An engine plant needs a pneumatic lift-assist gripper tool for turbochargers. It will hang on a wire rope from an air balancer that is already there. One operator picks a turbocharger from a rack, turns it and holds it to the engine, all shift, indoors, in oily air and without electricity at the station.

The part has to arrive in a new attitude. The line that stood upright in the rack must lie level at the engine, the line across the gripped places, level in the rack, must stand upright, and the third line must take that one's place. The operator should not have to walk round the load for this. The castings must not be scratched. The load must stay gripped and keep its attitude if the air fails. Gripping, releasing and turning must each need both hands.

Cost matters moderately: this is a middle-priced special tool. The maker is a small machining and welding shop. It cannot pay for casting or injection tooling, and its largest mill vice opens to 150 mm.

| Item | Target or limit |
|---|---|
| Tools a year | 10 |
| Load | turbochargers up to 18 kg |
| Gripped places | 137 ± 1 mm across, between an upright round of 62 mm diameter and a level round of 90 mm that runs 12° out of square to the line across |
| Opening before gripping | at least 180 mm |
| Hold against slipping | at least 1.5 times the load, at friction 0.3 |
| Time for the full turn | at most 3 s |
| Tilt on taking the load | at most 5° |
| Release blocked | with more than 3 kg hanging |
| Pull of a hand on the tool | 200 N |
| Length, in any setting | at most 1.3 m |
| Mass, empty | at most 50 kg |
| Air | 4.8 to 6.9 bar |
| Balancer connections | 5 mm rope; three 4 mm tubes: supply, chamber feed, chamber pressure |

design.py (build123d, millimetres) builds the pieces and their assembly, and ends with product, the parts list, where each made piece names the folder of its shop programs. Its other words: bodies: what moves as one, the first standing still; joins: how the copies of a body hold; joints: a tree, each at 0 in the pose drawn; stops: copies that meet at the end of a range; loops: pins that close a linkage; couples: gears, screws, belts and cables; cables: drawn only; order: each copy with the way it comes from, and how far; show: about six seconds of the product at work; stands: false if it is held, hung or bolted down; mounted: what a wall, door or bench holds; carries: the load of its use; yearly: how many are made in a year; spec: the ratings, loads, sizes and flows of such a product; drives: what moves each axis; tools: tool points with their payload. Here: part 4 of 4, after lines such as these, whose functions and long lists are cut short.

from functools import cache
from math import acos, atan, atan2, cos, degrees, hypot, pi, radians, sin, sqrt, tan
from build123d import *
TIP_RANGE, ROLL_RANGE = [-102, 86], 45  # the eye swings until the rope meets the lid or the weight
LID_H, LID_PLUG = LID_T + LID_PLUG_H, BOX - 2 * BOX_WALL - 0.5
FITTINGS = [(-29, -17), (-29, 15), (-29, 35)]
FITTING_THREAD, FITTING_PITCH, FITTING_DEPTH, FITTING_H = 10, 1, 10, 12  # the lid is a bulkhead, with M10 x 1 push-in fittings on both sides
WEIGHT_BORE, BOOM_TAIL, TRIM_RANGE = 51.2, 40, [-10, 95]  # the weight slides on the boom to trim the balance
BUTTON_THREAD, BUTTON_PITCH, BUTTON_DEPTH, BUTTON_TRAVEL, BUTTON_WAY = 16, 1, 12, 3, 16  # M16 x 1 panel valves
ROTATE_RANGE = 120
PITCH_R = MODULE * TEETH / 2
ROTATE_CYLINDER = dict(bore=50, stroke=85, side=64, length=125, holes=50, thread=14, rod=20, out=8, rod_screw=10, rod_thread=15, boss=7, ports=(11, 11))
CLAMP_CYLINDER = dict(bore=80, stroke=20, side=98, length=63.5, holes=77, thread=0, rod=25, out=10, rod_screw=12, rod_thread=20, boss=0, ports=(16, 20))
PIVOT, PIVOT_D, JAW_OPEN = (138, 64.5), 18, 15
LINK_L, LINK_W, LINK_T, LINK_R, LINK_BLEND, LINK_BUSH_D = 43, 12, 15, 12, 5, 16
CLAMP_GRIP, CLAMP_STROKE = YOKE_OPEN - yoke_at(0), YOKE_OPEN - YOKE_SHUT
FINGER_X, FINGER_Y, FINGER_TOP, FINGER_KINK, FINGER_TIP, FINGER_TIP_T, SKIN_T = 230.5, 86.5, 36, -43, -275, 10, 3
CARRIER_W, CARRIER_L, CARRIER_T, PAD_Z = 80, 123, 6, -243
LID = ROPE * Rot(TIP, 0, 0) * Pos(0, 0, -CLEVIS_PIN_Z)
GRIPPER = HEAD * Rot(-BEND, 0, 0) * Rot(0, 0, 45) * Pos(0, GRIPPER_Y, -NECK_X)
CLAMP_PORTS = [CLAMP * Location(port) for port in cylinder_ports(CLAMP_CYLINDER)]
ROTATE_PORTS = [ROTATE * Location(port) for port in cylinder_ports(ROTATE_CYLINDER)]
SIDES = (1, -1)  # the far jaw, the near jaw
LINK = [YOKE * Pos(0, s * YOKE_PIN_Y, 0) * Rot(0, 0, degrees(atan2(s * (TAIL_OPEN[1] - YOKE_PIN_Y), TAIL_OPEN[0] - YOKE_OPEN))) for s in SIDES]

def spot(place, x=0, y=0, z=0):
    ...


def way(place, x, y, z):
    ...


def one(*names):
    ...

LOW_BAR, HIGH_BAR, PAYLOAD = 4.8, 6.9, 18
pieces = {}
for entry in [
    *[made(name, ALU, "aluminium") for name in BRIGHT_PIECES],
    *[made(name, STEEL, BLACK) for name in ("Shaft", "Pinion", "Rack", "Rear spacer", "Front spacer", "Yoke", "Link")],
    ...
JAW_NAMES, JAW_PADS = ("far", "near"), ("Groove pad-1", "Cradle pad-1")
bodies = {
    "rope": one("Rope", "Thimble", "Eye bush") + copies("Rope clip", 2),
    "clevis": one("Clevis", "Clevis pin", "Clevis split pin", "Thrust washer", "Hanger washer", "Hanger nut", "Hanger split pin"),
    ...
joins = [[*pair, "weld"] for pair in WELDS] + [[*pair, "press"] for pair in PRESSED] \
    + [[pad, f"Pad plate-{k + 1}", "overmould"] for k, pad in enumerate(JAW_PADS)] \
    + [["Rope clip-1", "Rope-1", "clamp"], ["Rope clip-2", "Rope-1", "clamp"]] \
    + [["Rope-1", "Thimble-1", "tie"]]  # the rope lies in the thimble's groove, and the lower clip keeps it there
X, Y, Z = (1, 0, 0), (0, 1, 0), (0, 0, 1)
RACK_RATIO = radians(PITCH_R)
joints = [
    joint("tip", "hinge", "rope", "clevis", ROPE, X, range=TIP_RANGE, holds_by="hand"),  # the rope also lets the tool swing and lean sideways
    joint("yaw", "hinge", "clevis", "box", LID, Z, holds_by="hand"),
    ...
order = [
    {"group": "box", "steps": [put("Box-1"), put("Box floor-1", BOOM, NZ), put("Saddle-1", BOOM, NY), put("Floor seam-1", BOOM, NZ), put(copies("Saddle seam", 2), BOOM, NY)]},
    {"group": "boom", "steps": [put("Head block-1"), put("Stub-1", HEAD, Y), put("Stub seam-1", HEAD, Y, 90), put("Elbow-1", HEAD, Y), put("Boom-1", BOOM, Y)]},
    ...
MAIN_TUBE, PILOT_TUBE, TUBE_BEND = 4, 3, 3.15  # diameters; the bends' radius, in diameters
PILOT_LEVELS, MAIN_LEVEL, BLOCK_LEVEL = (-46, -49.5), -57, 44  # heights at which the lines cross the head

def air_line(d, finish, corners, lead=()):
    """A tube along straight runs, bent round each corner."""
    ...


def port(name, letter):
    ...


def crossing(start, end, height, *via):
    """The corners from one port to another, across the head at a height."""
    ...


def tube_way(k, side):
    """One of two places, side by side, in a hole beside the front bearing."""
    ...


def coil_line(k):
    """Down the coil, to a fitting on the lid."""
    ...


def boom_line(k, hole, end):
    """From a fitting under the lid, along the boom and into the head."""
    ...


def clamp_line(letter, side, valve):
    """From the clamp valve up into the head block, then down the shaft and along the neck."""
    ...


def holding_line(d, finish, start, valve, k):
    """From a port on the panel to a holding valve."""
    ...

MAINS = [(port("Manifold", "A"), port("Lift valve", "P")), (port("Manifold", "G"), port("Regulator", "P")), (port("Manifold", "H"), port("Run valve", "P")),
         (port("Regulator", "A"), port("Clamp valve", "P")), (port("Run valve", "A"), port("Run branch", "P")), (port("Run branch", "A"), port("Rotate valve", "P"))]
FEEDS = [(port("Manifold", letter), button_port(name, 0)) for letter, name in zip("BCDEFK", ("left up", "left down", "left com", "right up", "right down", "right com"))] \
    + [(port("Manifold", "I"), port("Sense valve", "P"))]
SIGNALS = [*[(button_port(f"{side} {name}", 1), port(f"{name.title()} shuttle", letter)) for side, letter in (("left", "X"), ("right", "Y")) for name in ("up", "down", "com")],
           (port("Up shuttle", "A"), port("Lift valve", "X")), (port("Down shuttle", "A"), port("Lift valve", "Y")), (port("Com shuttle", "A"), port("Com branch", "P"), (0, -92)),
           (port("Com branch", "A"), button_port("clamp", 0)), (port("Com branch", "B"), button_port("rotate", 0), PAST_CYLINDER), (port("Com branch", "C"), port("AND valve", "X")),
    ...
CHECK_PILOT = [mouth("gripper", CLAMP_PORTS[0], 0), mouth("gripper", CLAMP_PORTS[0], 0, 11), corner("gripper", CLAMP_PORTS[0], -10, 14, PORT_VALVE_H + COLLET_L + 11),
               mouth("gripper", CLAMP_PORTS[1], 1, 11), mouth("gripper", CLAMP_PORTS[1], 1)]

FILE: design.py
# There are no electrics. One air rail, 4.8 to 6.9 bar and about 60 l/min, comes from the shut-off and soft-start valve at the balancer's inlet down the coil to the manifold.
# Lift: UP and DOWN, through their shuttle valves, pilot the lift valve, which meters air through the second line straight into and out of the balancer's chamber.
#   Let go, its closed centre traps that air, and the tool stays at its height; the chamber's pressure is then a measure of what hangs on the rope.
# Interlock: the third line brings that pressure to two valves in series. The sense valve opens above half the empty tool's pressure, and the interlock valve shuts
#   2 kg above it. Only between the two, with the load set down, do UNCLAMP and the green indicator get air; with the line cut or pulled off they get none.
# Two hands: CLAMP and ROTATE, on the low pod, are fed only while a COM button on a side pod is held, and UNCLAMP acts only with one, through the AND valve.
# Clamp: CLAMP sets the clamp valve and UNCLAMP resets it. The regulator keeps its force at that of 4.8 bar; the check valve holds the jaws shut if the air fails.
# Rotate: while ROTATE is held, the run valve feeds the rotate valve, which changes direction at each press, and opens both holding valves, which throttle the exhaust.
#   Let go, or without air, they shut both ends of the cylinder and the gripper stays where it is; returning air moves nothing until the buttons are pressed.
cables = [
    *[coil_line(k) for k in range(3)],
    boom_line(0, tube_way(2, -1), port("Manifold", "J")), boom_line(1, tube_way(2, 1), port("Lift valve", "A")), boom_line(2, tube_way(3, 0), port("Sense valve", "X")),
    clamp_line("A", 1, CLAMP_PORTS[0]), clamp_line("B", -1, CLAMP_PORTS[1]), air_line(PILOT_TUBE, "red plastic", CHECK_PILOT),
    *[holding_line(MAIN_TUBE, "blue plastic", port("Rotate valve", letter), valve, 0) for letter, valve in zip("AB", ROTATE_PORTS)],
    *[holding_line(PILOT_TUBE, "red plastic", port("Run branch", letter), valve, 1) for letter, valve in zip("DC", ROTATE_PORTS)],
    *[air_line(MAIN_TUBE, "blue plastic", crossing(start, end, MAIN_LEVEL - 4.5)) for start, end in MAINS],
    *[air_line(PILOT_TUBE, "blue plastic", crossing(start, end, PILOT_LEVELS[0])) for start, end in FEEDS],
    *[air_line(PILOT_TUBE, "red plastic", crossing(start, end, min(PILOT_LEVELS[1], min(start[2], end[2]) - 10), *via)) for start, end, *via in SIGNALS],
]


def pull(size, bar):
    """What a cylinder gives on its rod side, in newtons."""
    return pi / 4 * (size["bore"] ** 2 - size["rod"] ** 2) * bar / 10


pose, show = dict.fromkeys(("tip", "yaw", "roll", "trim", "rotate", "clamp"), 0), []
for seconds, change in [
    (0.6, {"roll": 8, "trim": 50}),
    (0.8, {"yaw": -25, "tip": -4}),
    (0.8, {"left com button": BUTTON_TRAVEL, "clamp button": BUTTON_TRAVEL, "clamp": round(CLAMP_GRIP, 2)}),
    (1, {"left com button": 0, "clamp button": 0, "left up button": BUTTON_TRAVEL, "yaw": 40, "tip": 4}),
    (2, {"left up button": 0, "left com button": BUTTON_TRAVEL, "rotate button": BUTTON_TRAVEL, "rotate": ROTATE_RANGE}),
    (0.8, {"rotate button": 0, "unclamp button": BUTTON_TRAVEL, "clamp": 0}),
    (2, {"unclamp button": 0, "rotate button": BUTTON_TRAVEL, "rotate": 0, "yaw": 0, "tip": 0}),
]:
    pose = {**pose, **change}
    show.append({"move": pose, "seconds": seconds})

product = {
    "name": "Pneumatic lift-assist gripper",
    "yearly": 10,
    "pieces": pieces,
    "bodies": bodies,
    "joins": joins,
    "joints": joints,
    "stops": [{"joint": "roll", "at": side * ROLL_RANGE, "between": ["Stop post-1", "Box-1"]} for side in SIDES]
    + [{"joint": "trim", "at": end, "between": ["Keeper screw-1", "Boom-1"]} for end in TRIM_RANGE]
    + [{"joint": "rotate", "at": end, "between": ["Dog pin-1", f"End screw-{k + 1}"]} for k, end in enumerate((0, ROTATE_RANGE))]
    + [{"joint": "clamp", "at": 0, "between": ["Yoke screw-1", "Stop rod-1"]}],
    "loops": [{"between": [f"{name} link", f"{name} jaw"], "at": spot(LINK[k], LINK_L), "axis": way(GRIPPER, *Z)} for k, name in enumerate(JAW_NAMES)],
    "couples": [{"follows": "rack", "drive": "rotate", "ratio": RACK_RATIO, "between": ["Rack-1", "Pinion-1"]}],
    "drives": [
        {"joint": "rotate", "by": one("Rotate cylinder", "Rotate piston"), "rated": round(pull(ROTATE_CYLINDER, LOW_BAR) * PITCH_R / 1000), "peak": round(pull(ROTATE_CYLINDER, HIGH_BAR) * PITCH_R / 1000), "speed": 60},
        {"joint": "clamp", "by": one("Clamp cylinder", "Clamp piston"), "rated": round(pull(CLAMP_CYLINDER, LOW_BAR)), "peak": round(pull(CLAMP_CYLINDER, LOW_BAR)), "speed": 26},
    ],
    "tools": [{"on": "Cradle pad-1", "at": spot(GRIPPER, PIVOT[0] + FINGER_X, 0, PAD_Z), "payload_kg": PAYLOAD}],
    "carries": [{"on": list(JAW_PADS), "newtons": round(9.81 * PAYLOAD)}],
    "cables": cables,
    "order": order,
    "show": show,
    "stands": False,
    "mounted": ["Rope-1"],
    "spec": {"grams": 38000,
             "flows": [{"of": "air", "bar": HIGH_BAR, "in": spot(LID, *at_lid, FITTING_H / 2), "out": spot(LID, *at_lid, -LID_H - FITTING_H / 2), "bore": 2.5} for at_lid in FITTINGS]},
}
